**Kick-off: flying jet toy with remote**

Our toy-chain customers want a flying gift that looks like a twin-tail fighter but hovers, so that a beginner can fly it in a living room or garden. We will make a foam fighter-jet quadcopter with a one-handed remote, 200,000 sets a year.

**Aircraft**
- Fits a packing tray of 280 x 200 x 80 mm, ready to fly.
- Flies at 65 g or less, for safety and for the sake of the furniture.
- Our safety file covers 3.7 V lithium batteries only. Plan on 16 W mean in lively flight, for 0.13 h (just under eight minutes) a charge.
- Recharges within 1.5 hours from the 5 V USB lead with Micro-B plug that we already pack. It must be impossible to charge it while the propellers can turn.
- We sell spares, so a parent changes batteries and propellers at home without tools.
- Flies on after a 1.5 m fall onto a hard floor.
- Blades are shielded from the side all round.
- Holds its height with hands off, and shows at dusk which way it points.
- Stands on wheels and rolls on a table.

**Remote**
- Worked by one hand, a child's included; no more than 140 x 45 x 50 mm with its controls.
- Runs on two AAA cells (IEC R03, at most 10.5 mm in diameter and 44.5 mm long).

**Standards:** EN 71-1 and IEC 62115.

**Cost:** aim for 13 US dollars ex works for aircraft, battery and remote. The choice of processes and suppliers is open. Show me where the money goes before you settle the drive.

# The design

## What 65 g and a hard floor ask for

At the 65 g limit each rotor carries 16 g in hover. I want at least 1.25 times the weight in thrust, or the toy cannot catch a fall: 20 g a rotor.

- **Fall:** if foam and arms give 10 mm, 1.5 m / 0.010 m is 150 times gravity. A 20 g battery then pulls with 0.020 x 9.81 x 150 = 29 N.
- **Hard landing on one wheel:** at five times the weight, 3.2 N.

## Where four rotors fit in a delta wing

| Choice | Taken | Alternative | Why it loses |
|---|---|---|---|
| Rotor layout | Plus: behind the canopy, in each wing, between the fins | X, two ducts a side | Centred 27.5 mm out, the front duct keeps 4 mm of foam at the leading edge only from about y = -9 back (-13 at 200 mm span). The rear one, 55 mm behind it, then takes the fins' place |
| Drive | Brushed coreless motors, direct | Brushless motors | Each needs a three-phase driver; a brushed motor needs one MOSFET and a diode. The cost aim decides, so this choice is provisional until both are priced |
| Structure | Small plastic frame inside a foam shell | Motors held by the foam | Foam cannot hold a 7 mm motor while a propeller is pulled off |
| Battery | Module that comes out | Cell built in | No spare can be sold, and it charges with the rotors connected |

Neighbouring rotors stand 60 and 55 mm apart. Propellers of 42 mm run in the 46 mm ducts with 2 mm of air at the tips. Front and rear turn clockwise, the wing pair anticlockwise, so thrust differences give pitch, roll and yaw without moving surfaces.

The wings droop. Outboard their foam ends at about 28 mm, while the blade tips reach 29 mm and the blades' highest point, further in, 30.3 mm. At full throttle 0.10 N on each blade lifts its tip by an estimated 0.7 mm and that point by 0.3 mm. So a foam rim 3 mm thick stands round each wing duct, up to 31 mm, and runs into the higher deck inboard. The two add 0.05 g. Beside the front screw's head the rim thins to 0.9 mm, but there the wing itself, at 30 mm, covers the tips.

The long nose pulls the balance forward. The rotors' middle lies at y = 1.75 and the cell's at 9.85, so its 14.5 g gives 117 g mm toward the tail. Two hollows under the nose help.

## Thrust, torque and the cell

| Per rotor | Needed | Available |
|---|---|---|
| Hover at 55 g | 13.8 g, 0.6 to 0.7 mN m | 0.7 mN m continuous |
| Full throttle | 1.0 mN m at 35,000 rpm | 1.4 mN m peak |

I estimate 21 g of thrust at full throttle. Four rotors give 84 g: 1.5 times 55 g, 1.3 times 65 g. Full throttle exceeds the continuous torque, so it is for bursts. Hovering at 65 g would exceed it too: 16.3 / 21 x 1.0 = 0.8 mN m. The mass must therefore stay near 55 g. Lively flight at 16 W also asks more than hover's 3.5 A x 3.7 V = 13 W: the motors' heat over a whole charge isn't shown, and may call for motors with more continuous torque. The motor's own bushes carry the propeller.

A 700 mAh cell holds 0.7 x 3.7 = 2.6 Wh; 16 W for 0.13 h takes 2.1 Wh. All motors at their peak draw 7.4 A, within the cell's 10 A cut-off and the 10 A battery blades.

## A frame that hangs the motors

The frame is a 27 x 33 mm box with four channel-shaped arms. Thrust bends the longest arm by 0.21 N x 26 mm = 5.5 N mm, about 1 MPa at its root. Knocks and the motor's snap fit therefore choose the material.

Each 7 x 16 mm motor goes up into a tapered sleeve, 6.91 mm at the top, against two lips, and two claws snap under it. A claw bends 0.6 mm over 6.2 mm at 1.1 mm thick, about 3 % strain. Polypropylene takes that; ABS hardly does.

The hub grips the 1 mm shaft by 0.03 to 0.09 mm over 2 mm. I estimate 16 N to pull it off. That puts nearly 30 MPa in the root of the inner lip, close to yield.

## Holding foam without crushing it

The frame sits in a foam pocket. A spine strip above clamps the foam bridge from 3.4 to 3.0 mm, then stands on the frame, so its two screws cannot crush more. Duct rings under the wings do the same with bosses that reach up to the screw heads. They also cover the red lamps' wires.

Red lamps light the wing ducts, two white ones the front duct and four blue ones the rear. With blue at both ends, only the number of lamps would tell nose from tail. A barometer under a foam pad holds the height.

## A battery that cannot be charged aboard

Two toes hook into the belly bay, the tail swings up 20 degrees, and a square latch 0.8 mm deep catches the rim. In the fall the latch takes about 16 N, some 19 MPa in its finger. Opening it takes 3 to 4 N.

The USB socket is in the module's top face, which the bay covers. The slots over the live contacts narrow from 1.5 to 1 mm, and the socket's own are 0.6 mm wide.

## Undercarriage and remote

Three 8 mm wheels turn on steel pins in forked legs. Flanges spread landings over the foam, and pegs take side loads.

The remote places two AAA cells side by side in the grip, with a bought two-axis stick (25 degrees each way) and five keys over 1.6 N switches above. A tilt sensor gives a second way to steer.

## Pieces at 200,000 a year

| Pieces | Material | Process | What it asks of the shape |
|---|---|---|---|
| Airframe, fins | Foam (polypropylene beads, 50 g/l) | Bead moulding with steam | Draft on the airframe, which is parted along the wing's underside |
| Frame | PP | Injection moulding | Flutes in the motor bores that let steel form the claws without slides |
| Strip, rings, cover, legs, battery case and lid, remote shells, cell door, bezel, cap, keys | ABS | Injection moulding | Draft; slides for the cover's toe windows, the cap's waist and the legs' axle bores |
| Propellers | PA6 | Injection moulding | A ground pin for the bore |
| Wheels | Acetal | Injection moulding | One pin for the bore |
| Three boards | FR4 | Etched, placed, soldered | Keyed plugs |
| Barometer pad | Open-cell foam | Die cut | Flat outline |

Motors, screws, connectors, lamps, cells, switches and the stick are bought. One fin and one main leg serve both sides.

## Wires, assembly, service

Motor leads run in the channels under the arms to keyed plugs. Lamp harnesses lie in foam grooves, shielded from the blades by foam or the ring's rib.

1. Press the motors into the frame.
2. Fit lamps and rings to the foam, set it on the frame and screw down the strip.
3. Fit the board on its dampers, plug in, and close the belly cover with four screws.
4. Glue in legs and fins, press on propellers, hook in the battery.

For a new motor, battery, propeller and cover come off and a fingernail bends the claws back.

## Check against the brief

| Target | Verdict |
|---|---|
| 280 x 200 x 80 mm | Met: 249 x 180 x 68 |
| 65 g | 55 g estimated; to be tested on the scales |
| 3.7 V | Met: one 3.7 V cell |
| 16 W mean, 0.13 h | To be tested; uses 80 % of the cell |
| Charge in 1.5 h | To be tested: 0.70 / 0.65 A = 1.1 h, plus the taper at the end |
| No charging while propellers can turn | Met: the bay covers the socket |
| Tool-free changes | Battery met: a finger opens its latch with 3 to 4 N; propeller to be tested |
| 1.5 m fall | To be tested. Flat on the wheels, the latch strikes the floor after 3.8 mm, not 10; that blow has to be worked out |
| Shielded from the side | Covered as drawn, firmness to be tested: the rims reach 31 mm. Flexed, the tips come to 29.1 + 0.7 = 29.8 mm and the blades' highest point to 30.3 + 0.3 = 30.6 mm. If the foam's tolerance exceeds the 0.4 mm left, the rims must rise |
| Height hold | To be tested |
| Heading at dusk | To be tested: white in front, blue behind, red at the sides |
| Stands and rolls | Met: three free wheels, all else at least 2.5 mm off the table |
| Remote 140 x 45 x 50 mm | Met: 120 x 38 x 42 with the stick tilted |
| One hand, a child's included | To be tested with children: the thumb has to reach from the stick to the back key, 38 mm away |
| Two AAA cells | Met: the well is 22 x 49 mm, the largest cells take 21 x 44.5 mm |
| EN 71-1, IEC 62115 | To be tested |
| 13 dollars | Not costed; brushed motors, shared parts and few slides serve it. The split of the money, due before the drive is settled, is missed so far: it has to come from quotes that cover both drives |

The weak spots stay open. Outboard only a rim of soft foam, 3 mm thick, stands before the blade tips, and it needs a test with a finger pushed against it; if it yields as far as the blades, it must be thicker or backed by plastic. Thrust falls to an estimated 1.3 times the weight as the cell drains; above 57 g that is less than my 1.25, and mass must go or the motors grow. The sleeve's inner lip needs a stronger root, such as the outer lip's rib, and a pull test with the tightest hub before the tool is cut.

The model below has the brushed motors for now. I won't release it before the drive is settled on cost.

design.py (build123d, millimetres) builds the pieces and their assembly, and ends with product, the parts list, where each made piece names the folder of its shop programs. Its other words: bodies: what moves as one, the first standing still; joins: how the copies of a body hold; joints: a tree, each at 0 in the pose drawn; holds_by: the pair that keeps a setting, or hand, or load; cables: drawn only; order: each copy with the way it comes from, and how far; show: about six seconds of the product at work; beside: lies by the product; yearly: how many are made in a year; spec: the ratings, loads, sizes and flows of such a product; turn: leaves its place by turning; drives: what moves each axis; balances: it walks, flies, swims or balances; tolerances: datums, sizes and fits that matter, by piece. Part 1 of 3:

FILE: design.py
"""Foam fighter-jet quadcopter with its one-handed remote. The nose points to -y, the left wing to +x."""
import math
from bisect import bisect
from functools import cache
from itertools import accumulate

from build123d import *


SIDES = (1, -1)  # left, right
UP = (Align.CENTER, Align.CENTER, Align.MIN)
DOWN = (Align.CENTER, Align.CENTER, Align.MAX)
DRAFT = 1  # of the hard plastics
FOAM_DRAFT = 2
FIT = 0.2  # play between mouldings
NIP = 0.4  # foam is squeezed so far where a screw or a pocket holds it

# Rotors
CROSS_Y = 42  # front and rear rotor from the centre
WING_ROTOR = (39.5, 3.5)
ROTORS = {"front": (0, -CROSS_Y), "left": WING_ROTOR, "rear": (0, CROSS_Y), "right": (-WING_ROTOR[0], WING_ROTOR[1])}
OUTWARD = {"front": -90, "left": 0, "rear": 90, "right": 180}  # heading of each arm
DUCT_D = 46
WING_RIM_T, WING_RIM_Z = 3.3, 31  # foam rim round a wing duct: wall, and top over the blades, which reach 30.6 when they flex

# Airframe
KEEL_Z = 25  # underside of the centre section, and parting of the foam mould
UNDERSIDE = [(22, KEEL_Z), (72, 21.9), (110, 13.3)]  # x, z: the wings droop
SHEER = [(-185, 3.4), (-92, 0), (105, 0)]  # y, rise: the nose lifts
PLAN = [(11, -90), (26.3, -76), (27.4, -60), (28, -49), (30, -43.6), (89.7, 12.4), (88.2, 34.3), (77, 42), (33.5, 47), (33.3, 49), (54.8, 69.7), (54.5, 78.5),
        (52, 82.3), (35.5, 83.3), (28.5, 77.3), (15.5, 65.3), (9, 67.6)]
DECK_X = (0, 10, 19, 27, 40, 55, 70, 93)
DECK = {-97: (33.5, 32.8, 30.2, 28, 26.9, 25.9, 24.2, 20.5), -73: (36, 35.2, 32, 28.6, 27.6, 26.6, 24.6, 20.8), -49: (36.2, 35.7, 33.6, 30.2, 29, 27.6, 25.4, 21),
        -25: (36.8, 36.5, 35, 32, 30.2, 28.6, 26.2, 21.3), -1: (36.9, 36.6, 35, 32.4, 30.9, 29.1, 26.7, 21.5), 23: (35.9, 35.4, 33.7, 32, 31.1, 29.3, 26.7, 21.6),
        47: (33, 32.8, 32.2, 31.4, 30.4, 28.7, 26.3, 21.6), 71: (31, 30.9, 30.5, 29.8, 28.7, 27.2, 25.2, 20.8), 95: (29.6, 29.5, 29.2, 28.5, 27.4, 26.1, 24.4, 20.4)}  # y: heights over DECK_X
EDGE_R = 0.8
NOSE = [(-165.5, 0.7, 27.2, 28.8), (-164.8, 1.8, 26.1, 29.8), (-162, 3.4, 24.7, 31.2), (-155, 5.6, 23.3, 33), (-143, 8.1, 22.3, 35), (-125, 10.4, 21.4, 37.2),
        (-105, 12.1, 20.8, 38.4), (-85, 13.2, 20.6, 38), (-58, 13.4, 21, 36.3)]  # y, half width, bottom, top
CANOPY_Z = 32  # its widest line, inside the nose
CANOPY = [(-124, 7, 36), (-120, 8.6, 38.3), (-112, 9.8, 42.8), (-102, 10.7, 47.5), (-92, 11.3, 49.6), (-83, 11.7, 49), (-71, 12, 44.2), (-59, 12.2, 38.4)]  # y, half width, top
CHIN = [(-98, 1, 23.2), (-94, 3.6, 20.2), (-86, 5, 17.6), (-79, 4.6, 17.2), (-74, 2.8, 20), (-72, 1, 23)]  # y, half width, bottom of the blisters beside the nose leg
CHIN_X = 7.3
NOSE_HOLLOWS = [(-131, 9, 14, 31.4), (-118, 12, 20, 33)]  # y, width, length, roof: open below, they bring the centre of mass back toward the rotors
BELLY = [(-29, 22.4, 21.6, 20), (-26, 22.4, 19.6, 16), (-17, 22, 17.5, 15), (-1, 21.6, 19, 21.3), (23, 21.6, 19, 21.3), (27.5, 21.4, 20.6, 23.8)]  # y, half width above and below, bottom; blunt ends
NOZZLES = [(0, 6.6, 8.4, 71.5), (10.3, 6, 6.7, 68), (-10.3, 6, 6.7, 68)]  # x, half width, height over the parting, rear end
NOZZLE_DROP = 0.6  # depth under the parting, as a share of that height
LINE_W, LINE_DEEP = 0.8, 0.5  # panel lines
WING_LINES = [[(37.5, -27.5), (52, -14)], [(59, -7.3), (84.5, 16.5), (83.7, 32.5), (76, 39), (31.8, 44.6)], [(31.8, 35.5), (47.3, 33.8), (47.7, 42.6)],
              [(49.8, 42.3), (49.8, 34), (74.8, 28.7), (74.8, 39.1)], [(49.8, 38.2), (74.8, 33.6)], [(77.4, 37.6), (77.4, 28), (84, 23.6)], [(33.5, 52.8), (51.8, 70.6), (51.3, 80)],
              [(5, -9.5), (19, -11)], [(19, -5), (19, -31)], [(9, -21.8), (19, -23.5)], [(27.7, -15), (27.7, -25.3)], [(20, -32.2), (22.7, -31.2)], [(25.3, -32.4), (25.5, -41.5), (22, -42)],
              [(29.5, -16), (34, -21.5), (39, -33.5)], [(5, 9.6), (18, 8.4)], [(19.5, 14), (19.5, 31)], [(5.2, -21), (5.2, 21)], [(5.2, -12.3), (16.2, -13.3), (16.2, -20.4)],
              [(20, -52), (23, -63), (16.8, -67.3), (16.8, -70.5), (14.6, -72.3)], [(23, -63), (26, -62.3)], [(19.3, -68.6), (22.8, -71), (22.8, -75), (19.3, -72), (19.3, -68.6)],
              [(20.3, -75), (21.5, -79.5), (14.8, -84.6)], [(23, -78), (25.4, -75.8)]]
VENTS = [[(7.4, -14.2), (10, -14.4), (8.7, -17)], [(11.2, -14.6), (13.8, -14.8), (12.5, -17.4)],
         [(6.1, -19.3), (8.5, -19.5), (7.3, -16.6)], [(9.5, -19.6), (11.9, -19.8), (10.7, -16.9)], [(13, -19.9), (15.4, -20.1), (14.3, -17.2)]]
NOSE_LINES = [[(0, -126), (4, -125.8), (7.2, -125), (6.4, -142.4), (3.1, -146), (0, -142.7)], [(0, -129.2), (3.3, -133.2), (0, -138.4)],
              [(0, -82), (4.5, -82.8), (7.8, -85.6), (9.6, -91), (9.7, -102), (9, -112), (7.7, -120.6), (0, -121.6)], [(0, -73.5), (2.8, -69.6), (0, -67)]]  # closed by their mirror images
HUMP_LINES = [[(2.8, -69.6), (7, -67.6), (11.5, -65.6)], [(6.4, -142.4), (7.8, -143)]]

# Fins
FIN_ROOT = (26.9, 31)  # x, z of the pad
FIN_LEAN = 10
FIN = [(27, 0), (39.5, 37.6), (51.5, 37.6), (65, 0)]  # y, height
FIN_T, FIN_EDGE, FIN_CORNER = 4.4, 0.9, 2.5
FIN_LINES = [[(31.4, 4), (41.6, 33.6), (50.2, 33.6), (61, 4)], [(44.6, 33.6), (48.8, 11), (58.4, 11)]]
PLINTH_Y, PLINTH_W, PLINTH_H = (24.4, 68), 7.4, 2.8
TABS_Y, TAB_T, TAB_H = [(27.5, 32.5), (53, 62)], 3.4, 2.8

# Undercarriage
WHEEL_D, WHEEL_W, WHEEL_RIM, WHEEL_HUB, WHEEL_SPOKES = 8, 1.8, 0.9, 3.2, 3
AXLE_D, AXLE_L, AXLE_GRIP, AXLE_PLAY, WHEEL_HUB_L = 1.2, 6, 0.01, 0.2, 3.2
KNURL_D, KNURL_L = 1.28, 1.2
NOSE_LEG, MAIN_LEG = (0, -99.5, 10.5), (31.5, 37, 15.5)  # x, y, underside of the leg's flange
LEGS = [NOSE_LEG, MAIN_LEG, (-MAIN_LEG[0], *MAIN_LEG[1:])]
NOSE_PYLON, MAIN_PYLON = (8.6, 13), (8.6, 8.6)  # width and length below
PYLON_DRAFT = 6
FORK_GAP, FORK_L, FORK_TOP, SHANK_W = 3.6, 3, 9.8, 3.6
FLANGE_T, FLANGE_IN = 1.2, 0.6  # a leg's flange lies so far inside its pylon's edge
PEG, PEG_H, PEG_ROOM = 2.4, 9, 0.6  # the room over a peg takes glue and the gate's stub

# Thread-forming screws: diameter, pilot hole, clearance hole
SMALL_SCREW_D, SMALL_PILOT_D, SMALL_CLEAR_D = 1.4, 1.1, 1.7
SCREW_D, PILOT_D, CLEAR_D = 1.7, 1.35, 2
BIG_SCREW_D, BIG_PILOT_D, BIG_CLEAR_D = 2, 1.6, 2.3
WASHER_D, WASHER_T = 5.2, 0.4

# Screws round the wing ducts
WING_SCREWS = [(25.8, -29), (40.4, -23.3), (68, 6.6), (38.7, 30.7)]

# Duct rings
RING_R, RING_FROM, RING_TO, RING_T = (23.2, 26.6), -96, 125, 1.1
RING_BOSS_D, RING_PAD_D, SEAT_DEEP = 3.5, 5.2, 0.7

# Lamps: duct and bearing on the left side
RED_LAMPS = [("left", 30), ("left", 101)]
BLUE_LAMPS = [("rear", 60), ("rear", 2)]
WHITE_LAMPS = [("front", -5)]
LAMP, LAMP_UP = (1.9, 3.5, 2.8), 1.1  # 3528 package: deep, wide, high; over the wing's underside
GROOVE_W, GROOVE_DEEP = 1.4, 1.1
DUCT_WAYS = {"left": [(24.9, bearing) for bearing in (28, 39, 50, 63, 76, 89, 101, 113)], "front": [(25.6, bearing) for bearing in (-5, 4, 13)],
             "rear": [(25.6, 60), (27, 54), (27, 44), *[(25.6, bearing) for bearing in (34, 18, 2, -10, -22)]]}  # radius and bearing of the wires round a duct
WIRE_GATE_Y, WIRE_GATE_W, WIRE_GATE_H = 8.2, 2.4, 2.6  # where lamp wires enter the frame

# Frame
WALL = 1
BOX, BOX_R = (27, 33), 3
RIM_Z, ROOF_Z = 21, 32.2
RISER_W, RISER_Y = 7, 18.8
ROOF_WINDOW, ROOF_WINDOW_AT = (7.4, 16), (7.3, -1.6)  # lighten the roof beside the spine
ARM_W, ARM_WALL, ARM_LOW = 4.4, 1.05, 16
ARM_TOP = [(3.9, 22), (7, 22.3), (11, 23.8), (15.5, 24.6)]  # from the motor's axis, height
ARM_KNEE = [(10.9, ARM_LOW), (11.1, 19.3), (13.2, 20.5), (15.5, RIM_Z)]
MOTOR_D, MOTOR_L, MOTOR_Z = 7, 16, 25  # coreless 716 and its front face
SHAFT_D, SHAFT_L, MOTOR_NOSE = 1, 5, 2.5
SLEEVE_D, SLEEVE_GRIP, SLEEVE_DRAFT = 9.6, 0.045, 0.6  # the bore grips the can's top quarter
LIP, LIP_H, LIP_W = 0.9, 1.2, 2.2  # two lips on the can's flat face: reach, height, width
SLIT_W, SLIT_Z, SLIT_ANGLE = 1.9, 18.5, 50
CLAW, CLAW_H, CLAW_W, CLAW_PLAY = 0.6, 1, 2.2, 0.2  # two claws under the can's foot: reach, height, width
CLAW_ROOT_Z, CLAW_SLIT_W, CLAW_SLIT_ANGLE = 15, 1.2, 30
STRIP_W, STRIP_Z, STRIP_TOP = 7, 35.2, (36.9, 37.1, 36.3)  # underside; top at the front, middle and rear
STRIP_SCREW_Y, STRIP_HOLE_D, STRIP_SEAT_Z, STRIP_BOSS_Z, NOTCH_Y = 15.5, 2.8, 33.4, 28.2, 12.8

# Propellers: two blades
PROP_D, PROP_Z, BLADE_EDGE, BLADE_CAMBER = 42, 28.3, 0.3, 0.05
BLADE = [(1.2, 2.6, 33, 0.9), (4, 4.4, 29, 0.9), (8, 7, 27, 0.75), (13, 8, 23, 0.7), (18, 7, 19, 0.7), (PROP_D / 2 - 0.1, 3.6, 16, 0.7)]  # radius, chord in plan, angle, thickness
AEROFOIL = [(-1, 0), (-0.75, 0.7), (-0.3, 1), (0.6, 1), (0.9, 0.75), (1, 0)]  # place on the chord, share of the swell over the edges: a tapered tail and a round nose
HUB_D, HUB_Z, HUB_WAIST, HUB_TOP = 4.2, 25.9, 29.3, 32.2
HUB_GRIP, HUB_BAND, HUB_LAND, HUB_PLAY = 0.06, 0.03, 2, 0.02  # a ground pin forms the bore: it guides the shaft, and its last part, held to the band either way, grips it

# Flight board and belly cover
BOARD, BOARD_R, BOARD_T, BOARD_Z, WIRE_HOLE = (24, 30), 2, 0.8, 26.8, 0.7
POSTS = [(x * 9.5, y * 12.5) for x in SIDES for y in SIDES]
DAMPER_D, DAMPER_WAIST, DAMPER_T = 4.2, 2.8, 0.8
MOTOR_SOCKETS = {"front": (2.3, -10.5), "left": (3.9, 3.5), "rear": (0, 9.1), "right": (-3.9, 3.5)}  # each opens toward its motor
FLAT_SOCKET, FLAT_PLUG, FLAT_PITCH, FLAT_MOUTH, FLAT_H = (4.5, 4.2, 1.4), (3.7, 3.4), 1.2, 2.5, 1.55  # Molex Pico-EZmate 78171 and 78172: sizes, mouth from the middle, mated height
LAMP_SOCKETS, SWITCH_SOCKET = [(9.6, -2.9, 90), (-9.6, -2.9, -90)], (-9.9, 7.3, -90)  # x, y, turn
PLUG_PITCH, SOCKET_H, PLUG_OUT, LAMP_WAYS = 1.25, 4.2, 0.6, 6  # Molex PicoBlade 53047 and 51021
HEADER, HEADER_AT, HEADER_Z, HEADER_TAILS, TAIL_HOLE = (5.6, 3.7), (-3.5, -12.75), 19, 1.9, 0.9  # battery blade connector
KNIFE, KNIFE_PITCH, KNIFE_Y, KNIFE_Z = (0.6, 2.4), 2.5, -13.3, 14.8  # its blades, and their tips
ANTENNA = (10.4, -9.1)
BAROMETER, PAD_W, PAD_R, PAD_T, PAD_POCKET = (-3.9, 12), 5, 1, 3, 1.3
TRAY_Z, COVER_SEAT_Z, COVER_BOSS_D = 18.8, 24.9, 5.7
COVER_WALL, BAY_WALL, BAY_Z, BAY_FRONT_Z = 1.2, 1.1, 12.8, 15.8
TRAY_SLOT, TRAY_SLOT_PITCH, TRAY_SLOTS, TRAY_SLOT_Y = (16, 2.6), 4.4, 4, 1.5  # lighten the tray
LATCH_W, LATCH_SLIT, LATCH_BARB, LATCH_ROOT_Z, LATCH_TAB_Z = 7.2, 1.2, 0.8, 15.6, 3.8  # a square barb; a finger draws its tab back with 4 N
EAR, EAR_Z = (-15.7, 17), 12.8  # the cup of the power switch
SWITCH, SWITCH_TRAVEL, SWITCH_PITCH, SWITCH_PIN_L, LEVER = (8.5, 3.7, 3.5), 2, 2.5, 3.2, (2, 1.5)  # SS12D00 slide switch

# Battery module; its sizes follow from the cell
PACK_W, PACK_Y, PACK_H, PACK_WALL, PACK_TOP, PACK_DRAFT = 23.4, (-14.7, 29.4), 12.2, 1.2, 1.1, 0.5
PACK_RIM_Z, PACK_CEILING_Z = TRAY_Z - PACK_H, TRAY_Z - PACK_TOP
PACK_RAIL, PACK_RAIL_Y = 0.5, (-5.5, 11)
TOE_X, TOE_W, TOE_L, TOE_Z, PACK_SWING = 8.2, 3.4, 1.3, 17.4, 20  # two toes hook into the bay, and the tail swings up so many degrees
LID_T, LID_RAISE, LID_LIP, LID_PAD_Y = 1.1, 0.5, 0.9, (-8.5, -4)
LID_GROOVES, LID_GROOVE_W, LID_GROOVE_PITCH, LID_DASHES_Y = 5, 1.1, 2.1, (-1.5, 3, 17, 21.5)
CELL, CELL_Y = (20, 36.5, 10), 9.85  # 102035 with its protection board; 1 is free under it for swelling
CARD, CARD_R, CARD_T, CARD_Y, CARD_Z = (20.6, 10), 0.5, 0.8, -10.1, 12.6  # the battery's board stands across its nose: back face and middle
PACK_SOCKET, PACK_SOCKET_TAILS, KNIFE_SLOT_Z = (5.6, 4.9, 2.55), (1.2, 3.6), 14
USB, USB_X, USB_OUT, USB_LEGS = (7.5, 5, 2.5), 4.9, 0.7, [(3.5, 1.45, 0.5, 1.15), (2.5, 4.15, 0.85, 0.55)]  # USB Micro-B socket; its slots from middle and edge
CELL_HOLES, CELL_HOLE_D = {"plus": (-7.6, -1.6), "minus": (-2.25, -1.6), "thermistor": (-4.9, -3.6)}, 1
CHARGE_LAMP, CHARGE_LAMP_W, SHIELD_Z = (8, -3), 1.4, 12.6  # the lamp on that board, its notch in the case, lower edge of the wall between solder tails and cell

# Remote, in its own frame: y from tail to head, z = 0 at its widest line
REMOTE_AT, REMOTE_HEADING, REMOTE_TILT = (118, -144), 14, 2.8
REMOTE = [(0, 2, -4, 1.6), (1, 6, -8.4, 3.1), (4, 10.6, -13, 4.8), (10, 14.4, -16.6, 6.2), (20, 16.9, -18.8, 7.1), (36, 18.2, -19.4, 7.5), (56, 18.9, -18.6, 7.5), (78, 19, -14.4, 7.5),
          (91, 18.7, -17.4, 7.4), (103, 17, -22.8, 7), (111, 14.3, -22.6, 6.3), (116, 10.5, -18.6, 5), (119, 5.8, -11, 3.2), (120, 2, -5, 1.6)]  # y, half width, bottom, top
REMOTE_FULL = (2.5, 3.2)  # above, below
SIDE_WALL, BACK_WALL, FACE_T, SEAM = 2.4, 1.9, 1.6, 0.25
FACE_W = 32.5  # over two long flats, which leave room in the seam for the gate's stub
LEDGE_X, LEDGES_Y, END_LEDGES_Y = 14.3, (34, 50, 88), (3, 117)  # ribs under the face's rim
STICK_Y, PIVOT_Z, STICK_TILT = 87.7, 1.5, 25
HILL_R, HILL_Z, BEZEL_D, BEZEL_Z, BEZEL_OPEN = (13.4, 16), 8.8, 24.6, 6.9, 19
STICK_HOLE_D = 22.4  # under the bezel
DOME_R, DOME_T, NECK_D, CAP_D, CAP_Z, DIMPLE_D = 10.5, 1.4, 5.6, 13, 17, 1.6  # the cap's top over the pivot
SKIRT_ANGLE, SKIRT_Z = 71, 3  # the dome's rim, from its crown and over the pivot: it clears the board with both axes at their ends
PRICK_D, PRICK_R = 0.6, (1.45, 3.3)  # small dimples between the large ones
STICK_BODY, GIMBAL, TRUNNION_D, LEVER_D, LEVER_TOP = 11, (6.4, 5, 3.2), 1.4, 3, 13.5
STICK_LEGS, STICK_LEG_HOLE = [(x * 4.9, y * 4.9) for x in SIDES for y in SIDES], 1.1  # its frame's legs, soldered through the board
KEYS_Y, KEY_R, KEY_RIB, CENTRE_KEY_R = 57.3, (4.9, 11.3), 1.2, 3.7
KEY_Z, KEY_TOP, KEY_DOME, KEY_TRAVEL, KEY_PLAY = 4.45, 8.7, 60, 0.2, 0.35  # top of the flange, crown; the play keeps a key from resting pressed
KEY_SWITCH, KEY_SWITCH_H, KEY_SWITCH_R = (4.2, 3.2, 1.8), 2.5, 8  # PTS810
PILOT_LAMP_Y, PILOT_LAMP_D = 106, 2.2
PANEL, PANEL_Y, PANEL_R, PANEL_T, PANEL_Z, TAB_HOLE, SWITCH_HOLE = 26, (45, 109), 4, 1, -3, 1.4, 0.9  # the remote's board
SHELL_SCREWS, SHELL_SEAT_Z = [(x * a, y) for a, y in ((9.5, 72), (8.5, 103.5)) for x in SIDES], -4.8
TAIL_SCREW_Y, DOOR_SCREW_Y, DOOR_SEAT_Z = 24, 67.8, -14.5
WELL_W, WELL_Y, WELL_Z, WELL_WALL = 22, (14.5, 63.5), -5.1, 1.3  # for two IEC R03 cells
AAA_D, AAA_L, AAA_X, AAA_Z = 10.3, 44.3, 5.4, -10.6
DOOR_W, DOOR_Y, DOOR_T = 24, (11, 64.3), 1.3
DOOR_HOOK_W, DOOR_HOOK_L, DOOR_HOOK_Z = 6, 1.9, -14.8  # its reach over a flat seat in the shell
DOOR_SCREW_L, DOOR_NECK, DOOR_HOLE_D = 8, (1.5, 2.5), 1.7  # the screw's thread cannot drop back through the door
SWITCH_WELL, SWITCH_WELL_Z = (9, 5), -11.7  # the power switch's lever stays 1 below the grip
CONTACT_T, CONTACT_PIP, CONTACT_H, PLUS_W, REMOTE_SWITCH_Y = 0.3, 0.6, 8.4, 5, 75.6


def along(table, at):
    """The value of a broken line at a place."""
    k = min(max(bisect([p for p, _ in table], at), 1), len(table) - 1)
    (a, u), (b, v) = table[k - 1], table[k]
    return u + (v - u) * (at - a) / (b - a)


def under(x, y):
    """Height of the wing's underside."""
    return min(along(UNDERSIDE, abs(x)), KEEL_Z) + along(SHEER, y)


def tan(degrees):
    return math.tan(math.radians(degrees))


def polar(centre, radius, degrees):
    return centre[0] + radius * math.cos(math.radians(degrees)), centre[1] + radius * math.sin(math.radians(degrees))


def flipped(points):
    return [(-p[0], *p[1:]) for p in points]


def both_sides(lines):
    return [*lines, *map(flipped, lines)]


def beside(points, gap, closed=False):
    """The broken line that runs gap to the left of this one."""
    pts, out = [Vector(*p) for p in points], []
    for k, p in enumerate(pts):
        a = (p - pts[k - 1] if closed or k else pts[1] - p).normalized()
        b = (pts[(k + 1) % len(pts)] - p).normalized() if closed or k < len(pts) - 1 else a
        q = p + Vector(-a.Y - b.Y, a.X + b.X) * (gap / (1 + a.dot(b)))
        out.append((q.X, q.Y))
    return out


def stripe(points, width):
    """A band along a broken line, which may close on itself."""
    if points[0] == points[-1]:
        inner, outer = sorted((Wire.make_polygon(beside(points[:-1], s * width / 2, True)) for s in SIDES), key=lambda w: w.length)
        band = Face(outer, [inner])
    else:
        band = Face(Wire.make_polygon(beside(points, -width / 2) + beside(points, width / 2)[::-1]))
    return band if band.normal_at().Z > 0 else -band


def evened(rows, count):
    """Rows at even steps, on curves that pass through the given ones and never overshoot them."""
    steps = [math.hypot(b[0] - a[0], max(abs(v - u) for u, v in zip(a[1:], b[1:]))) for a, b in zip(rows, rows[1:])]
    rates = [[(v - u) / h for u, v in zip(a, b)] for a, b, h in zip(rows, rows[1:], steps)]
    slopes = [rates[0], *([2 * p * q / (p + q) if p * q > 0 else 0 for p, q in zip(a, b)] for a, b in zip(rates, rates[1:])), rates[-1]]
    run, out = [0, *accumulate(steps)], []
    for i in range(count):
        k = min(bisect(run, s := i * run[-1] / (count - 1)), len(steps)) - 1
        h, t = steps[k], (s - run[k]) / steps[k]
        out.append([(1 + 2 * t) * (1 - t) ** 2 * a + t * (1 - t) ** 2 * h * p + t * t * (3 - 2 * t) * b + t * t * (t - 1) * h * q for a, b, p, q in zip(rows[k], rows[k + 1], slopes[k], slopes[k + 1])])
    return out


def bow(y, half, mid, crown, full):
    """Half an oval across y, from side to side at the height mid. full: 2 an ellipse, 4 nearly square. It leaves mid with draft."""
    high, lean = crown - mid, min(tan(FOAM_DRAFT) * abs(crown - mid), half / 2)
    turns = [k * math.pi / 200 for k in range(201)]
    rise = [math.sin(t) ** (2 / full) if 0 < k < 200 else 0 for k, t in enumerate(turns)]
    fine = [Vector((half - lean * r) * math.copysign(abs(math.cos(t)) ** (2 / full), math.cos(t)), y, mid + high * r) for t, r in zip(turns, rise)]
    run = [0, *accumulate((b - a).length for a, b in zip(fine, fine[1:]))]
    spots = [(bisect(run, s := run[-1] * k / 10) - 1, s) for k in range(1, 10)]
    points = [fine[0], *(fine[i] + (fine[i + 1] - fine[i]) * ((s - run[i]) / (run[i + 1] - run[i])) for i, s in spots), fine[-1]]
    ways = [Vector(-lean, 0, s * high).normalized() * (run[-1] / 10) for s in SIDES]
    return Edge.make_spline(points, ways, parameters=list(range(11)), scale=False)


def pod(rows, above, below, count=20):
    """A smooth body along y through rows of y, half width, bottom, widest line and top."""
    return Solid.make_loft([Wire([bow(y, half, mid, top, above), bow(y, half, mid, low, below)]) for y, half, low, mid, top in evened(rows, count)])


def blister(rows, base, full, count=12):
    """A smooth body along y on a flat base, through rows of y, half width and crown."""
    return Solid.make_loft([Wire([bow(y, half, base, crown, full), Edge.make_line((-half, y, base), (half, y, base))]) for y, half, crown in evened(rows, count)])


def block(x, y, width, length, z0, z1, draft=DRAFT, radius=0):
    """A drafted block, width by length at z0, narrowing toward z1."""
    high, way = abs(z1 - z0), math.copysign(1, z1 - z0)
    less = high * tan(draft)
    solid = Solid.make_wedge(width, high, length, less, less, width - less, length - less, Plane((x - width / 2, y + way * length / 2, z0), (1, 0, 0), (0, -way, 0)))
    return solid.fillet(radius, solid.edges().group_by(Axis.Z)[1]) if radius else solid


def post(x, y, diameter, z0, z1, draft=DRAFT):
    """A drafted round post, of that diameter at z0, narrowing toward z1."""
    plane, high = Plane((x, y, z0), z_dir=(0, 0, z1 - z0)), abs(z1 - z0)
    return Solid.make_cone(diameter / 2, diameter / 2 - high * tan(draft), high, plane) if draft else Solid.make_cylinder(diameter / 2, high, plane)


@cache
def below_wing(lift=0):
    """All that lies under the wing's underside."""
    line = [*flipped(UNDERSIDE)[::-1], *UNDERSIDE]
    foot = [(line[-1][0], -30), (line[0][0], -30)]
    return Solid.make_loft([Wire.make_polygon([(x, y, z + rise + lift) for x, z in line + foot]) for y, rise in SHEER], ruled=True)


@cache
def deck():
    """All that lies under the top of wings and centre section."""
    across, sections = [-x for x in DECK_X[:0:-1]] + list(DECK_X), []
    for y, heights in DECK.items():
        top = [(x, y, z) for x, z in zip(across, heights[:0:-1] + heights)]
        sections.append(Wire([Edge.make_spline(top, parameters=across), *Wire.make_polygon([top[-1], (across[-1], y, 0), (across[0], y, 0), top[0]], close=False).edges()]))
    return Solid.make_loft(sections)


def deck_height(x, y):
    return max(p.Z for p, _ in deck().find_intersection_points(Axis((x, y, 0), (0, 0, 1))))


def fin_place(side):
    return Pos(side * FIN_ROOT[0], 0, FIN_ROOT[1]) * Rot(0, side * FIN_LEAN, 0)


@cache
def wing():
    outline = PLAN + flipped(PLAN)[::-1]
    low, high = 14, 40
    with BuildPart() as part:
        add(Solid.make_loft([Wire.make_polygon([(*p, z) for p in beside(outline, (z - KEEL_Z) * tan(FOAM_DRAFT), True)]) for z in (low, high)], ruled=True))
        add(deck(), mode=Mode.INTERSECT)
        fillet(part.faces().sort_by(SortBy.AREA)[-2:].sort_by(Axis.Z)[-1].edges(), EDGE_R)
        add(below_wing(), mode=Mode.SUBTRACT)
    return part.part


@cache
def nose():
    with BuildPart() as part:
        add(pod([(y, half, low, under(0, y) + 0.4, top) for y, half, low, top in NOSE], 2.4, 2.2, 26))
        add(blister(CANOPY, CANOPY_Z, 2))
    return part.part


def line_cutter(lines, surface, z0, patches=()):
    """What the panel lines take out of a surface."""
    with BuildPart() as cutter:
        with BuildSketch(Plane.XY.offset(z0)):
            add([stripe(line, LINE_W) for line in lines])
            for patch in patches:
                add(Face(Wire.make_polygon(patch)))
        extrude(amount=40, dir=(0, 0, 1))
        add(surface.moved(Pos(0, 0, -LINE_DEEP)), mode=Mode.SUBTRACT)
    return cutter.part


def duct():
    """A bore that widens both ways from the parting."""
    with BuildPart() as part:
        with BuildSketch(Plane.XZ):
            Polygon((0, KEEL_Z - 15), (DUCT_D / 2 + 15 * tan(DRAFT), KEEL_Z - 15), (DUCT_D / 2, KEEL_Z - 0.5), (DUCT_D / 2 + 30 * tan(DRAFT), KEEL_Z + 30), (0, KEEL_Z + 30), align=None)
        revolve(axis=Axis.Z)
    return part.part


@cache
def skin():
    """The outer shape of the foam."""
    with BuildPart() as part:
        add(wing())
        add(line_cutter(both_sides(WING_LINES), deck(), 15, both_sides(VENTS)), mode=Mode.SUBTRACT)
        with BuildPart() as front:
            add(nose())
            add(line_cutter([line + flipped(line)[-2::-1] for line in NOSE_LINES] + both_sides(HUMP_LINES), nose(), 29.5), mode=Mode.SUBTRACT)
        add(Solid.make_loft([Wire.make_polygon([(-a, y, KEEL_Z + 0.6), (a, y, KEEL_Z + 0.6), (b, y, z), (-b, y, z)]) for y, a, b, z in BELLY], ruled=True))
        add([blister(CHIN, KEEL_Z + 0.2, 2, 9).moved(Pos(side * CHIN_X, 0, 0)) for side in SIDES])
        for x, half, high, end in NOZZLES:
            mid = KEEL_Z + 0.4
            add(pod([(y, half * k, mid - high * k * NOZZLE_DROP, mid, mid + high * k) for y, k in ((CROSS_Y + 12, 1.06), (end - 1.5, 1), (end, 0.8))], 2.2, 2, 8).moved(Pos(x, 0, 0)))
        add([block(x, y, *(MAIN_PYLON if x else NOSE_PYLON), z + FLANGE_T, KEEL_Z + 0.1, -PYLON_DRAFT, 2) for x, y, z in LEGS])
        add([block(side * FIN_ROOT[0], sum(PLINTH_Y) / 2, PLINTH_W - 0.4, PLINTH_Y[1] - PLINTH_Y[0] - 0.4, FIN_ROOT[1] - 3, FIN_ROOT[1] + 1, FOAM_DRAFT, 2) for side in SIDES])  # fin pads
        add([post(side * WING_ROTOR[0], WING_ROTOR[1], DUCT_D + 2 * WING_RIM_T, KEEL_Z + 1, WING_RIM_Z, FOAM_DRAFT) for side in SIDES])  # rims that shield the blades where the wing is low
        add([duct().moved(Pos(centre)) for centre in ROTORS.values()], mode=Mode.SUBTRACT)
    return part.part


def make_fin():
    """Stands on its pad, z = 0; one fin fits either side."""
    with BuildPart() as part:
        with BuildSketch(Plane.YZ) as blade:
            Polygon(*FIN[::-1], align=None)
            fillet(blade.vertices().group_by(Axis.Y)[-1], FIN_CORNER)
        extrude(amount=FIN_T / 2, both=True)
        fillet([e for e in part.edges() if abs(e.center().X) > FIN_T / 2 - 0.01 and e.center().Z > 1], FIN_EDGE)
        for side in SIDES:
            with BuildSketch(Plane.YZ.offset(side * FIN_T / 2)):
                add([stripe(line, LINE_W) for line in FIN_LINES])
            extrude(amount=LINE_DEEP, both=True, mode=Mode.SUBTRACT)
        with BuildPart() as plinth:
            with Locations((0, sum(PLINTH_Y) / 2, 0)):
                Box(PLINTH_W, PLINTH_Y[1] - PLINTH_Y[0], PLINTH_H, align=UP)
            fillet(plinth.edges().filter_by(Axis.Z), 2)
            fillet(plinth.edges().group_by(Axis.Z)[-1], FIN_EDGE)
        for y0, y1 in TABS_Y:
            with Locations((0, (y0 + y1) / 2, 0)):
                Box(TAB_T, y1 - y0, TAB_H, align=DOWN)
    return part.part


def lamp_place(duct_name, bearing, side):
    """A lamp's face lies in the duct's wall and looks at the rotor."""
    x, y = polar(ROTORS[duct_name], DUCT_D / 2 + 0.1, bearing)
    return Pos(side * x, y, under(x, y) + LAMP_UP) * Rot(0, 0, bearing if side > 0 else 180 - bearing)


def round_duct(name):
    return [polar(ROTORS[name], *place) for place in DUCT_WAYS[name]]


def lamp_ways():
    """The ways of the lamp wires on the left side, from the last lamp of each run to the frame."""
    x, y = (BOX[0] + GROOVE_W) / 2, WIRE_GATE_Y + GROOVE_W
    inward = [(22.7, 24.8), (18.6, 21.8), (15.4, 18), (x, 15.5), (x, y)]
    return {"red": round_duct("left") + inward, "rear": round_duct("rear") + inward, "front": round_duct("front") + [(23.4, -30), (23.2, -19), (20.5, -16.4), (17, -12.8), (x, -12), (x, -y)]}


@cache
def screw_seats():
    return [(x, y, round(deck_height(x, y) - SEAT_DEEP, 1)) for x, y in WING_SCREWS]


def lamp_pockets(more=0, draft=DRAFT):
    pocket = block(LAMP[0] / 2 - 0.4, 0, LAMP[0] + 1 + 2 * more, LAMP[1] + 0.1 + 2 * more, LAMP[2] + more, -8, -draft)
    return [pocket.moved(lamp_place(*lamp, side)) for lamp in RED_LAMPS + BLUE_LAMPS + WHITE_LAMPS for side in SIDES]


@cache
def make_airframe():
    with BuildPart() as part:
        add(skin())
        with BuildPart(mode=Mode.SUBTRACT):  # seats of the fins
            for side in SIDES:
                for (y0, y1), width, low, high in [(PLINTH_Y, PLINTH_W + FIT, 0, 4), *[(ends, TAB_T + 0.1, -TAB_H - 0.1, 0.5) for ends in TABS_Y]]:
                    slant = (high - low) * tan(FIN_LEAN + FOAM_DRAFT)  # the inner wall stands upright
                    with BuildSketch(Plane(fin_place(side) * Plane.XZ.location).offset(-y0 + 0.1)):
                        Polygon(*[(side * u, z) for u, z in ((-width / 2, low), (width / 2, low), (width / 2, high), (-width / 2 - slant, high))][::side], align=None)
                    extrude(amount=y1 - y0 + FIT, dir=(0, 1, 0))
        # a pocket that hugs the frame and so centres the propellers, notches for its risers and arms, bed of the spine strip
        add(block(0, 0, *[size - 2 * (ROOF_Z - RIM_Z) * tan(DRAFT) - FIT for size in BOX], ROOF_Z, 10, -DRAFT, BOX_R), mode=Mode.SUBTRACT)
        add([block(0, s * (NOTCH_Y + 5), RISER_W + FIT, 10, KEEL_Z, z, -DRAFT) for s in SIDES for z in (10, 40)], mode=Mode.SUBTRACT)
        add([block(s * BOX[0] / 2, WING_ROTOR[1], 12, ARM_W + FIT, ARM_TOP[-1][1] + FIT, 10, -FOAM_DRAFT) for s in SIDES], mode=Mode.SUBTRACT)
        add(block(0, 0, STRIP_W + 2 * FIT, 2 * RISER_Y + 4, STRIP_Z + NIP, 40, 0), mode=Mode.SUBTRACT)
        seats = screw_seats() + flipped(screw_seats())
        add([post(x, y, WASHER_D + 0.4, z + NIP, 40, 0) for x, y, z in seats], mode=Mode.SUBTRACT)
        add([post(x, y, RING_BOSS_D + 0.3, under(x, y) - 1, z + 1) for x, y, z in seats], mode=Mode.SUBTRACT)
        add([block(x, y, PEG + FIT, PEG + FIT, z, z + PEG_H + PEG_ROOM) for x, y, z in LEGS], mode=Mode.SUBTRACT)
        add([block(0, y, width, length, roof, 15, -FOAM_DRAFT, 3) for y, width, length, roof in NOSE_HOLLOWS], mode=Mode.SUBTRACT)
        with BuildPart(mode=Mode.SUBTRACT):  # grooves that the lamp wires are glued into; at a wing duct the ring is their inner wall
            ways = lamp_ways()
            grooves = [(way, GROOVE_W) for way in both_sides([ways["red"], ways["rear"][:-4], ways["front"]])]
            rebate = [polar(WING_ROTOR, DUCT_D / 2 + 0.3, bearing) for _, bearing in (*DUCT_WAYS["left"], (0, RING_TO))]
            for way, width in grooves + [(way, 2 * GROOVE_W) for way in both_sides([rebate])]:
                add(Solid.make_loft([stripe(way, width + 2 * (KEEL_Z + 2 - z) * tan(DRAFT)).outer_wire().moved(Pos(0, 0, z)) for z in (12, KEEL_Z + 2)], ruled=True))
            add(below_wing(GROOVE_DEEP), mode=Mode.INTERSECT)
        add(lamp_pockets(), mode=Mode.SUBTRACT)
        add([block(s * BOX[0] / 2, y, width, 4.6, RIM_Z + WIRE_GATE_H, 10, -FOAM_DRAFT) for s in SIDES for y, width in ((WIRE_GATE_Y - 0.4, 12), (-WIRE_GATE_Y - 0.8, 2.6))], mode=Mode.SUBTRACT)
    return part.part


def make_spine_strip():
    """Clamps the foam bridge between the ducts onto the frame."""
    with BuildPart() as part:
        with BuildSketch(Plane.YZ):
            with BuildLine():
                top = ThreePointArc(*zip((-RISER_Y, 0, RISER_Y), STRIP_TOP))
                Polyline(top @ 0, (-RISER_Y, STRIP_Z), (RISER_Y, STRIP_Z), top @ 1)
            make_face()
        extrude(amount=STRIP_W / 2, both=True)
        for s in SIDES:
            add(block(0, s * (RISER_Y - 0.55), STRIP_W, 1.1, STRIP_Z, ROOF_Z))
            add(post(0, s * STRIP_SCREW_Y, STRIP_HOLE_D + 2.2, STRIP_Z, ROOF_Z))
            add(post(0, s * STRIP_SCREW_Y, SMALL_CLEAR_D, ROOF_Z, 40, 0), mode=Mode.SUBTRACT)
            add(post(0, s * STRIP_SCREW_Y, STRIP_HOLE_D, STRIP_SEAT_Z, 40, -DRAFT), mode=Mode.SUBTRACT)
    return part.part


@cache
def make_left_ring():
    """Lies under the wing, shuts in the lamps and their wires, and guards the duct's lower rim. The wing backs it against knocks."""
    with BuildPart() as part:
        with BuildSketch():
            with Locations(WING_ROTOR):
                Circle(RING_R[1])
            Polygon(WING_ROTOR, *[polar(WING_ROTOR, 50, RING_FROM + (RING_TO - RING_FROM) * k / 4) for k in range(5)], align=None, mode=Mode.INTERSECT)
            add(stripe([WING_SCREWS[0], WING_SCREWS[1]], 3))
            with Locations(*WING_SCREWS):
                Circle(RING_PAD_D / 2)
            with Locations(WING_ROTOR):
                Circle(RING_R[0], mode=Mode.SUBTRACT)
        extrude(amount=KEEL_Z + 1)
        add(below_wing(), mode=Mode.INTERSECT)
        with BuildPart():  # the rib that closes the wires' rebate toward the propeller
            with BuildSketch(Pos(WING_ROTOR)):
                Circle(RING_R[0] + RING_T)
                Circle(RING_R[0], mode=Mode.SUBTRACT)
                Polygon((0, 0), *[polar((0, 0), 50, bearing) for bearing in (DUCT_WAYS["left"][0][1] + 1, 70, RING_TO - 1)], align=None, mode=Mode.INTERSECT)
            extrude(amount=KEEL_Z + 2)
            add(below_wing(GROOVE_DEEP - 0.1), mode=Mode.INTERSECT)
        add(below_wing(-RING_T), mode=Mode.SUBTRACT)
        for x, y, seat in screw_seats():
            add(post(x, y, RING_BOSS_D, under(x, y) - RING_T / 2, seat))
            add(post(x, y, PILOT_D, 0, seat, 0), mode=Mode.SUBTRACT)
    return part.part


def make_right_ring():
    with BuildPart() as part:
        add(make_left_ring())
        mirror(about=Plane.YZ, mode=Mode.REPLACE)
    return part.part


def rotor_place(name):
    """+x points outward along the arm."""
    return Pos(ROTORS[name]) * Rot(0, 0, OUTWARD[name])


def arm_reach(name):
    """From a motor's axis to the frame's wall."""
    return WING_ROTOR[0] - BOX[0] / 2 if ROTORS[name][0] else CROSS_Y - RISER_Y


def hull(inset=0):
    """The box of the frame with its risers; with an inset, the room inside."""
    foot = RIM_Z - 0.5 * inset
    return [block(0, 0, BOX[0] - 2 * inset, BOX[1] - 2 * inset, foot, ROOF_Z - inset, DRAFT, BOX_R - inset), block(0, 0, RISER_W - 2 * inset, 2 * (RISER_Y - inset), foot, ROOF_Z - inset)]


def arm(name, inset=0):
    """An arm that sweeps down to its motor; with an inset, the wire channel under it."""
    near, far = (SLEEVE_D / 2 - 0.6, arm_reach(name) + 0.6) if not inset else (SLEEVE_D / 2 + inset / 3, arm_reach(name) + 2)
    with BuildPart() as part:
        with BuildSketch(Plane.XZ):
            with BuildLine():
                top = Spline(*[(-s, z - inset) for s, z in ARM_TOP], tangents=((-1, 0), (-1, 0)))
                Polyline(top @ 1, (-far - 1, (top @ 1).Y), (-far - 1, ARM_LOW - 1), ((top @ 0).X, ARM_LOW - 1), top @ 0)
            make_face()
        extrude(amount=ARM_W, both=True)
        add(block(-(near + far) / 2, 0, far - near, ARM_W - 2 * inset, ARM_LOW - inset / 2, MOTOR_Z), mode=Mode.INTERSECT)
        if not inset:
            add(under_arm(), mode=Mode.SUBTRACT)
    return part.part.moved(rotor_place(name))


def under_arm(width=10, length=40):
    """What lies under an arm's lower edge, from its knee inward."""
    knee = [(-s, z) for s, z in ARM_KNEE]
    with BuildPart() as part:
        with BuildSketch(Plane.XZ):
            with BuildLine():
                ThreePointArc(*knee[1:])
                Polyline(knee[-1], (-length, RIM_Z), (-length, 0), (knee[0][0], 0), *knee[:2])
            make_face()
        extrude(amount=width / 2, both=True)
    return part.part


def claw_windows():
    """The steel that forms the claws' shoulders comes down through the bore."""
    shoulder, top = MOTOR_Z - MOTOR_L - CLAW_PLAY, MOTOR_Z + 2 * LIP_H
    flute = post(0, 0, MOTOR_D + 0.3, shoulder, top, -SLEEVE_DRAFT)
    return [block(0, s * (MOTOR_D / 2 + 0.3), CLAW_W + 0.4, 2 * (CLAW + 0.4), shoulder, top, -3) & flute for s in SIDES]


def sleeve_slits():
    return [block(SLEEVE_D / 2, 0, 4, SLIT_W, SLIT_Z, MOTOR_Z + 2 * LIP_H, -3).moved(Rot(0, 0, s * SLIT_ANGLE)) for s in SIDES]


def sleeve():
    """A motor is pushed in from below against two lips, which take the pull when a propeller comes off. Two claws snap under it; a nail bends them back to change it."""
    shoulder, r, grip = MOTOR_Z - MOTOR_L - CLAW_PLAY, SLEEVE_D / 2, MOTOR_D / 2 - SLEEVE_GRIP
    foot, mouth = shoulder - CLAW_H, grip + (MOTOR_L + CLAW_H) * tan(SLEEVE_DRAFT)
    with BuildPart() as part:
        add([post(0, 0, SLEEVE_D, ARM_LOW, z, 0.7) for z in (MOTOR_Z, foot)])
        add([block(r, 0, 1.6, LIP_W, ARM_LOW, z) for z in (MOTOR_Z + LIP_H, ARM_LOW - 2)])  # the rib behind the outer lip
        with BuildSketch(Plane.XZ):
            Polygon((0, foot), (mouth + 0.3, foot), (mouth, foot + 0.3), (grip, MOTOR_Z), (0, MOTOR_Z), align=None)
        revolve(axis=Axis.Z, mode=Mode.SUBTRACT)
        add(claw_windows() + sleeve_slits(), mode=Mode.SUBTRACT)
        add([block(r, 0, 4, CLAW_SLIT_W, CLAW_ROOT_Z, foot - 1, -0.5).moved(Rot(0, 0, s * 90 + k * CLAW_SLIT_ANGLE)) for s in SIDES for k in SIDES], mode=Mode.SUBTRACT)
        with BuildSketch(Plane.XZ):
            tip = MOTOR_D / 2 - LIP
            Polygon((tip, MOTOR_Z), (r - 0.2, MOTOR_Z), (r - 0.3, MOTOR_Z + LIP_H), (tip + 0.4, MOTOR_Z + LIP_H), (tip, MOTOR_Z + LIP_H - 0.4), align=None)
            mirror(about=Plane.YZ)
        extrude(amount=LIP_W / 2 - 0.2, both=True)
        with BuildSketch(Plane.YZ):
            tip = MOTOR_D / 2 - CLAW
            Polygon((tip, shoulder), (tip, shoulder - 0.3), (tip + CLAW_H - 0.3, foot), (r - 0.6, foot), (r - 0.6, shoulder), align=None)
            mirror(about=Plane.YZ)
        extrude(amount=CLAW_W / 2, both=True)
    return part.part


def wire_gates(more=0):
    return [block(x * (BOX[0] - WALL) / 2, y * WIRE_GATE_Y, 3 + more, WIRE_GATE_W + more, RIM_Z + WIRE_GATE_H + more / 2, RIM_Z - 1, -5) for x in SIDES for y in SIDES]


@cache
def make_frame():
    holder = sleeve()
    with BuildPart() as part:
        add(hull())
        add([arm(name) for name in ROTORS])
        add([holder.moved(rotor_place(name)) for name in ROTORS])
        add(hull(WALL) + [arm(name, ARM_WALL) for name in ROTORS] + wire_gates(), mode=Mode.SUBTRACT)
        add([block(s * ROOF_WINDOW_AT[0], ROOF_WINDOW_AT[1], *ROOF_WINDOW, ROOF_Z - 2 * WALL, ROOF_Z + 1, -DRAFT, 2) for s in SIDES], mode=Mode.SUBTRACT)
        add(block(*BAROMETER, PAD_W + 3, PAD_W + 2.4, ROOF_Z - WALL / 2, BOARD_Z + BOARD_T + PAD_T - PAD_POCKET))
        add(block(*BAROMETER, PAD_W - NIP, PAD_W - NIP, BOARD_Z + BOARD_T + PAD_T, BOARD_Z, -DRAFT, PAD_R - NIP / 2), mode=Mode.SUBTRACT)
        for x, y in POSTS:
            add(post(x, y, 3.6, BOARD_Z + BOARD_T + DAMPER_T, ROOF_Z - WALL / 2, -DRAFT))
            add(post(x, y, PILOT_D, BOARD_Z, ROOF_Z, 0), mode=Mode.SUBTRACT)
        for s in SIDES:
            add([post(0, s * STRIP_SCREW_Y, 3.2, STRIP_BOSS_Z, ROOF_Z - WALL / 2, -DRAFT), block(0, s * (STRIP_SCREW_Y + 1.9), 0.9, 1.6, STRIP_BOSS_Z, ROOF_Z - WALL / 2, 0)])
            add(post(0, s * STRIP_SCREW_Y, SMALL_PILOT_D, BOARD_Z, ROOF_Z, 0), mode=Mode.SUBTRACT)
            add(block(0, s * (RISER_Y + 0.1), 1.6, 0.8, ARM_TOP[-1][1] + 0.6, ROOF_Z + 1, -DRAFT), mode=Mode.SUBTRACT)  # the groove over the arm
    return part.part


BAY_Y = (PACK_Y[0] - FIT, PACK_Y[1] + FIT)
BARB_Y, BARB_Z = PACK_Y[1] - (TOE_Z - PACK_RIM_Z) * tan(PACK_DRAFT) - LATCH_BARB, PACK_RIM_Z - FIT


def latch_window():
    """The steel that forms the latch's barb comes down inside the bay's rear wall."""
    rise = RIM_Z - BARB_Z
    rows = [(BARB_Z, BARB_Y - 0.1, BAY_Y[1], 0.2), (RIM_Z, BARB_Y - 0.1 - rise * tan(3), BAY_Y[1] + rise * tan(0.5), 0.2 + rise * tan(3))]
    return Solid.make_loft([Wire.make_polygon([(s * (LATCH_W / 2 + more), y, z) for y, s in ((a, -1), (a, 1), (b, 1), (b, -1))]) for z, a, b, more in rows], ruled=True)


def toe_windows(length=3):
    """Two windows in the bay's front wall, open to -y."""
    return [block(s * TOE_X, (TOE_Z - FIT + TRAY_Z) / 2, TOE_W + 2 * FIT, TRAY_Z - TOE_Z + FIT, -BAY_Y[0] - 0.2, length - BAY_Y[0], -3).moved(Rot(90, 0, 0)) for s in SIDES]


def cover_tongues(more=0):
    """They shut the risers, and keep the motor leads in the arms' roots: y of the middle, width, length."""
    knee = ARM_KNEE[-1][0]
    return [(y, width + more, length + more) for y, width, length in ((0, RISER_W, 2 * RISER_Y), (0, ARM_W, 2 * (CROSS_Y - knee)), (WING_ROTOR[1], 2 * (WING_ROTOR[0] - knee), ARM_W))]

@cache
def make_belly_cover():
    """Shuts the frame and clamps the board's dampers. Its bay walls the battery in, and holds it by the toes in front and a latch behind."""
    front, rear = BAY_Y
    with BuildPart() as part:
        add(block(0, 0, *BOX, TRAY_Z, RIM_Z, 0, BOX_R))
        add([block(0, *tongue, RIM_Z, RIM_Z - COVER_WALL, 0) for tongue in cover_tongues()])
        with BuildPart():  # the bay
            with BuildSketch(Pos(0, -BOX[1] / 2, TRAY_Z)) as bay:
                Rectangle(BOX[0], BOX[1] / 2 + rear + BAY_WALL, align=(Align.CENTER, Align.MIN))
                fillet(bay.vertices().group_by(Axis.Y)[0], BOX_R)
                fillet(bay.vertices().group_by(Axis.Y)[-1], 2)
            extrude(amount=BAY_Z - TRAY_Z, taper=0.6)
            add(block(0, (front + rear) / 2, PACK_W + 2 * (PACK_RAIL + FIT), rear - front, TRAY_Z, 0, -0.6, 1), mode=Mode.SUBTRACT)
            with BuildSketch(Plane.YZ):  # the front wall is low, so that the battery can swing
                corner = BOX_R - BOX[1] / 2
                Polygon((-BOX[1], BAY_FRONT_Z), (-BOX[1], BAY_Z), (corner + BAY_FRONT_Z - BAY_Z, BAY_Z), (corner, BAY_FRONT_Z), align=None)
            extrude(amount=BOX[0], both=True, mode=Mode.SUBTRACT)
            with BuildSketch(Plane.YZ):
                Polygon((front, BAY_FRONT_Z + 1.1), (front - 0.6, BAY_FRONT_Z), (front, BAY_FRONT_Z), align=None)
            extrude(amount=PACK_W / 2 - 0.4, both=True, mode=Mode.SUBTRACT)
            add(block(0, rear, LATCH_W + 2 * LATCH_SLIT, 4, LATCH_ROOT_Z, 0, -DRAFT), mode=Mode.SUBTRACT)
            with BuildPart():  # the latch
                add(block(0, (rear + BAY_WALL + BARB_Y - 1) / 2, LATCH_W, rear + BAY_WALL - BARB_Y + 1, TRAY_Z, LATCH_TAB_Z, 0.6))
                with BuildSketch(Plane.YZ):
                    Polygon((BARB_Y, TRAY_Z), (BARB_Y, BARB_Z - 0.4), (rear - 0.1, BARB_Z - 1.9), (rear - 0.05, LATCH_TAB_Z), (rear + 2, LATCH_TAB_Z), (rear + 2, TRAY_Z), align=None)
                extrude(amount=LATCH_W, both=True, mode=Mode.INTERSECT)
        add([latch_window(), *toe_windows()], mode=Mode.SUBTRACT)
        add([block(*EAR, SWITCH[1] + 2 * COVER_WALL + 0.4, SWITCH[0] + 2 * COVER_WALL + 0.4, TRAY_Z, z, DRAFT, 1.2) for z in (RIM_Z, EAR_Z)])
        with BuildSketch(Plane.XY.offset(RIM_Z)):
            RectangleRounded(BOX[0] - 2 * COVER_WALL, BOX[1] - 2 * COVER_WALL, BOX_R - COVER_WALL)
            with Locations(*POSTS):
                Circle(COVER_BOSS_D / 2 + 0.8, mode=Mode.SUBTRACT)
        extrude(amount=TRAY_Z + COVER_WALL - RIM_Z, mode=Mode.SUBTRACT)
        add(block(*EAR, SWITCH[1] + 0.1, SWITCH[0] + 0.1, EAR_Z + COVER_WALL, RIM_Z + 1, -DRAFT), mode=Mode.SUBTRACT)
        add(block(*EAR, LEVER[1] + 1, LEVER[0] + SWITCH_TRAVEL + 1, EAR_Z - 1, EAR_Z + 2, 0), mode=Mode.SUBTRACT)
        for x, y in POSTS:
            add(post(x, y, COVER_BOSS_D + 0.1, RIM_Z, BOARD_Z - DAMPER_T))
            add([post(x, y, 3.4, COVER_SEAT_Z, TRAY_Z - 0.01, -DRAFT), post(x, y, CLEAR_D, RIM_Z, BOARD_Z, 0)], mode=Mode.SUBTRACT)
        add(block(*HEADER_AT, HEADER[0] + 0.5, HEADER[1] + 0.5, TRAY_Z, RIM_Z, 0), mode=Mode.SUBTRACT)
        with BuildSketch(Pos(0, TRAY_SLOT_Y, TRAY_Z)):
            with GridLocations(TRAY_SLOT_PITCH, 0, TRAY_SLOTS, 1):
                SlotOverall(*TRAY_SLOT, rotation=90)
        extrude(amount=COVER_WALL, mode=Mode.SUBTRACT)
    return part.part


def blade_section(radius, chord, angle, thick, hand, face=0):
    """From the trailing edge to the leading edge, which is the higher. face: 1 the blade's top, -1 its underside, 0 its mean line."""
    mean = lambda s: PROP_Z + s * chord / 2 * tan(angle) + BLADE_CAMBER * chord * (1 - s * s)
    return [Vector(radius, hand * s * chord / 2, mean(s) + face * (BLADE_EDGE + share * (thick - BLADE_EDGE)) / 2) for s, share in AEROFOIL]


def propeller(hand):
    """hand: 1 turns anticlockwise seen from above, -1 clockwise. The hub is pressed on the motor's 1 mm shaft."""
    sections, places = [], [-math.sqrt(1 - s) for s, _ in AEROFOIL]
    for row in evened(BLADE, 9):
        top, low = (blade_section(*row, hand, face) for face in SIDES)
        sections.append(Wire([Edge.make_spline(low, parameters=places), Edge.make_line(low[-1], top[-1]), Edge.make_spline(top, parameters=places), Edge.make_line(top[0], low[0])]))
    with BuildPart() as part:
        with BuildSketch(Plane.XZ):
            with BuildLine():
                Polyline((0.8, HUB_TOP), (0, HUB_TOP), (0, HUB_Z), (HUB_D / 2, HUB_Z), (HUB_D / 2, HUB_WAIST), (1.75, HUB_TOP - 1.2))
                RadiusArc((1.75, HUB_TOP - 1.2), (0.8, HUB_TOP), -1.5)
            make_face()
        revolve(axis=Axis.Z)
        with PolarLocations(0, 2):
            add(Solid.make_loft(sections))
        with Locations(Pos(0, 0, HUB_Z) * Rot(180, 0, 0)):
            CounterSinkHole((SHAFT_D + HUB_PLAY) / 2, SHAFT_D / 2 + 0.3, MOTOR_Z + SHAFT_L - HUB_Z - HUB_LAND, 90)
        add(post(0, 0, SHAFT_D - HUB_GRIP, HUB_Z, MOTOR_Z + SHAFT_L, 0), mode=Mode.SUBTRACT)
    return part.part


def make_propeller_a():
    return propeller(-1)


def make_propeller_b():
    return propeller(1)


def leg(height, pylon):
    """A fork round the axle at z = WHEEL_D / 2. Its flange spreads a landing over the pylon's foam, and its peg takes side loads."""
    axle = WHEEL_D / 2
    with BuildPart() as part:
        with BuildSketch(Plane.XZ):
            Polygon(*(half := [(AXLE_L / 2, 0), (AXLE_L / 2, FORK_TOP - 0.7), (SHANK_W / 2, FORK_TOP), (SHANK_W / 2, height + FLANGE_T / 2)]), *flipped(half)[::-1], align=None)
            Rectangle(FORK_GAP, 2 * (WHEEL_D + 0.4), mode=Mode.SUBTRACT)
        extrude(amount=FORK_L / 2, both=True)
        with BuildSketch(Plane.YZ):
            with Locations((0, axle - FORK_L / 2 + 15)):
                SlotOverall(30, FORK_L, rotation=90)
        extrude(amount=AXLE_L, both=True, mode=Mode.INTERSECT)
        add([block(0, height + FLANGE_T / 2, pylon[0] - 2 * FLANGE_IN, FLANGE_T, 0, s * (pylon[1] / 2 - FLANGE_IN), 0.7).moved(Rot(90, 0, 0)) for s in SIDES])
        with Locations((0, 0, height)):
            Box(PEG, PEG, PEG_H, align=UP)
        chamfer(part.edges().group_by(Axis.Z)[-1], 0.4)
        with Locations(Pos(AXLE_L / 2, 0, axle) * Rot(0, 90, 0)):
            CounterSinkHole((AXLE_D - AXLE_GRIP) / 2, AXLE_D / 2 + 0.2, AXLE_L, 90)
    return part.part


def make_nose_leg():
    return leg(NOSE_LEG[2], NOSE_PYLON)


def make_main_leg():
    return leg(MAIN_LEG[2], MAIN_PYLON)


def make_wheel():
    with BuildPart() as part:
        Cylinder(WHEEL_D / 2, WHEEL_W)
        chamfer(part.edges().filter_by(GeomType.CIRCLE), 0.3)
        Cylinder(WHEEL_HUB / 2 - 0.1, WHEEL_HUB_L)
        with BuildSketch():
            Circle(WHEEL_D / 2 - WHEEL_RIM)
            Circle(WHEEL_HUB / 2, mode=Mode.SUBTRACT)
            with PolarLocations(WHEEL_D / 4, WHEEL_SPOKES):
                Rectangle(WHEEL_D / 2, WHEEL_RIM, mode=Mode.SUBTRACT)
            Circle((AXLE_D + AXLE_PLAY) / 2)
        extrude(amount=WHEEL_HUB_L, both=True, mode=Mode.SUBTRACT)
    return part.part


def knives():
    """Where the battery connector's blades stand in x: plus, minus."""
    return [HEADER_AT[0] - s * KNIFE_PITCH / 2 for s in SIDES]


def header_tails():
    return [(x, HEADER_AT[1] + s * HEADER_TAILS / 2) for x in knives() for s in SIDES]


def socket_pins(x, y, turn, ways):
    return [polar((x, y), (k - (ways - 1) / 2) * PLUG_PITCH, turn) for k in range(ways)]


def make_flight_board():
    with BuildPart() as part:
        with BuildSketch():
            RectangleRounded(*BOARD, BOARD_R)
            pins = [p for s in LAMP_SOCKETS for p in socket_pins(*s, LAMP_WAYS)] + socket_pins(*SWITCH_SOCKET, 2)
            for places, diameter in ((POSTS, DAMPER_WAIST), (header_tails(), TAIL_HOLE), (pins, 0.5), ([ANTENNA], WIRE_HOLE)):
                with Locations(*places):
                    Circle(diameter / 2, mode=Mode.SUBTRACT)
        extrude(amount=BOARD_T)
    return part.part


def make_barometer_pad():
    """Open-cell foam that keeps rotor wash off the barometer. It is pushed dry into a pocket in the frame's roof, and the barometer squeezes it by a third."""
    with BuildPart() as part:
        with BuildSketch():
            RectangleRounded(PAD_W, PAD_W, PAD_R)
        extrude(amount=PAD_T)
    return part.part


def knife_slots():
    front, rear = PACK_Y[0] - 0.5, CARD_Y - CARD_T - 0.5
    return [block(x, (front + rear) / 2, KNIFE[0] + 2 * FIT, rear - front, KNIFE_SLOT_Z, TRAY_Z + 1, -3) for x in knives()]
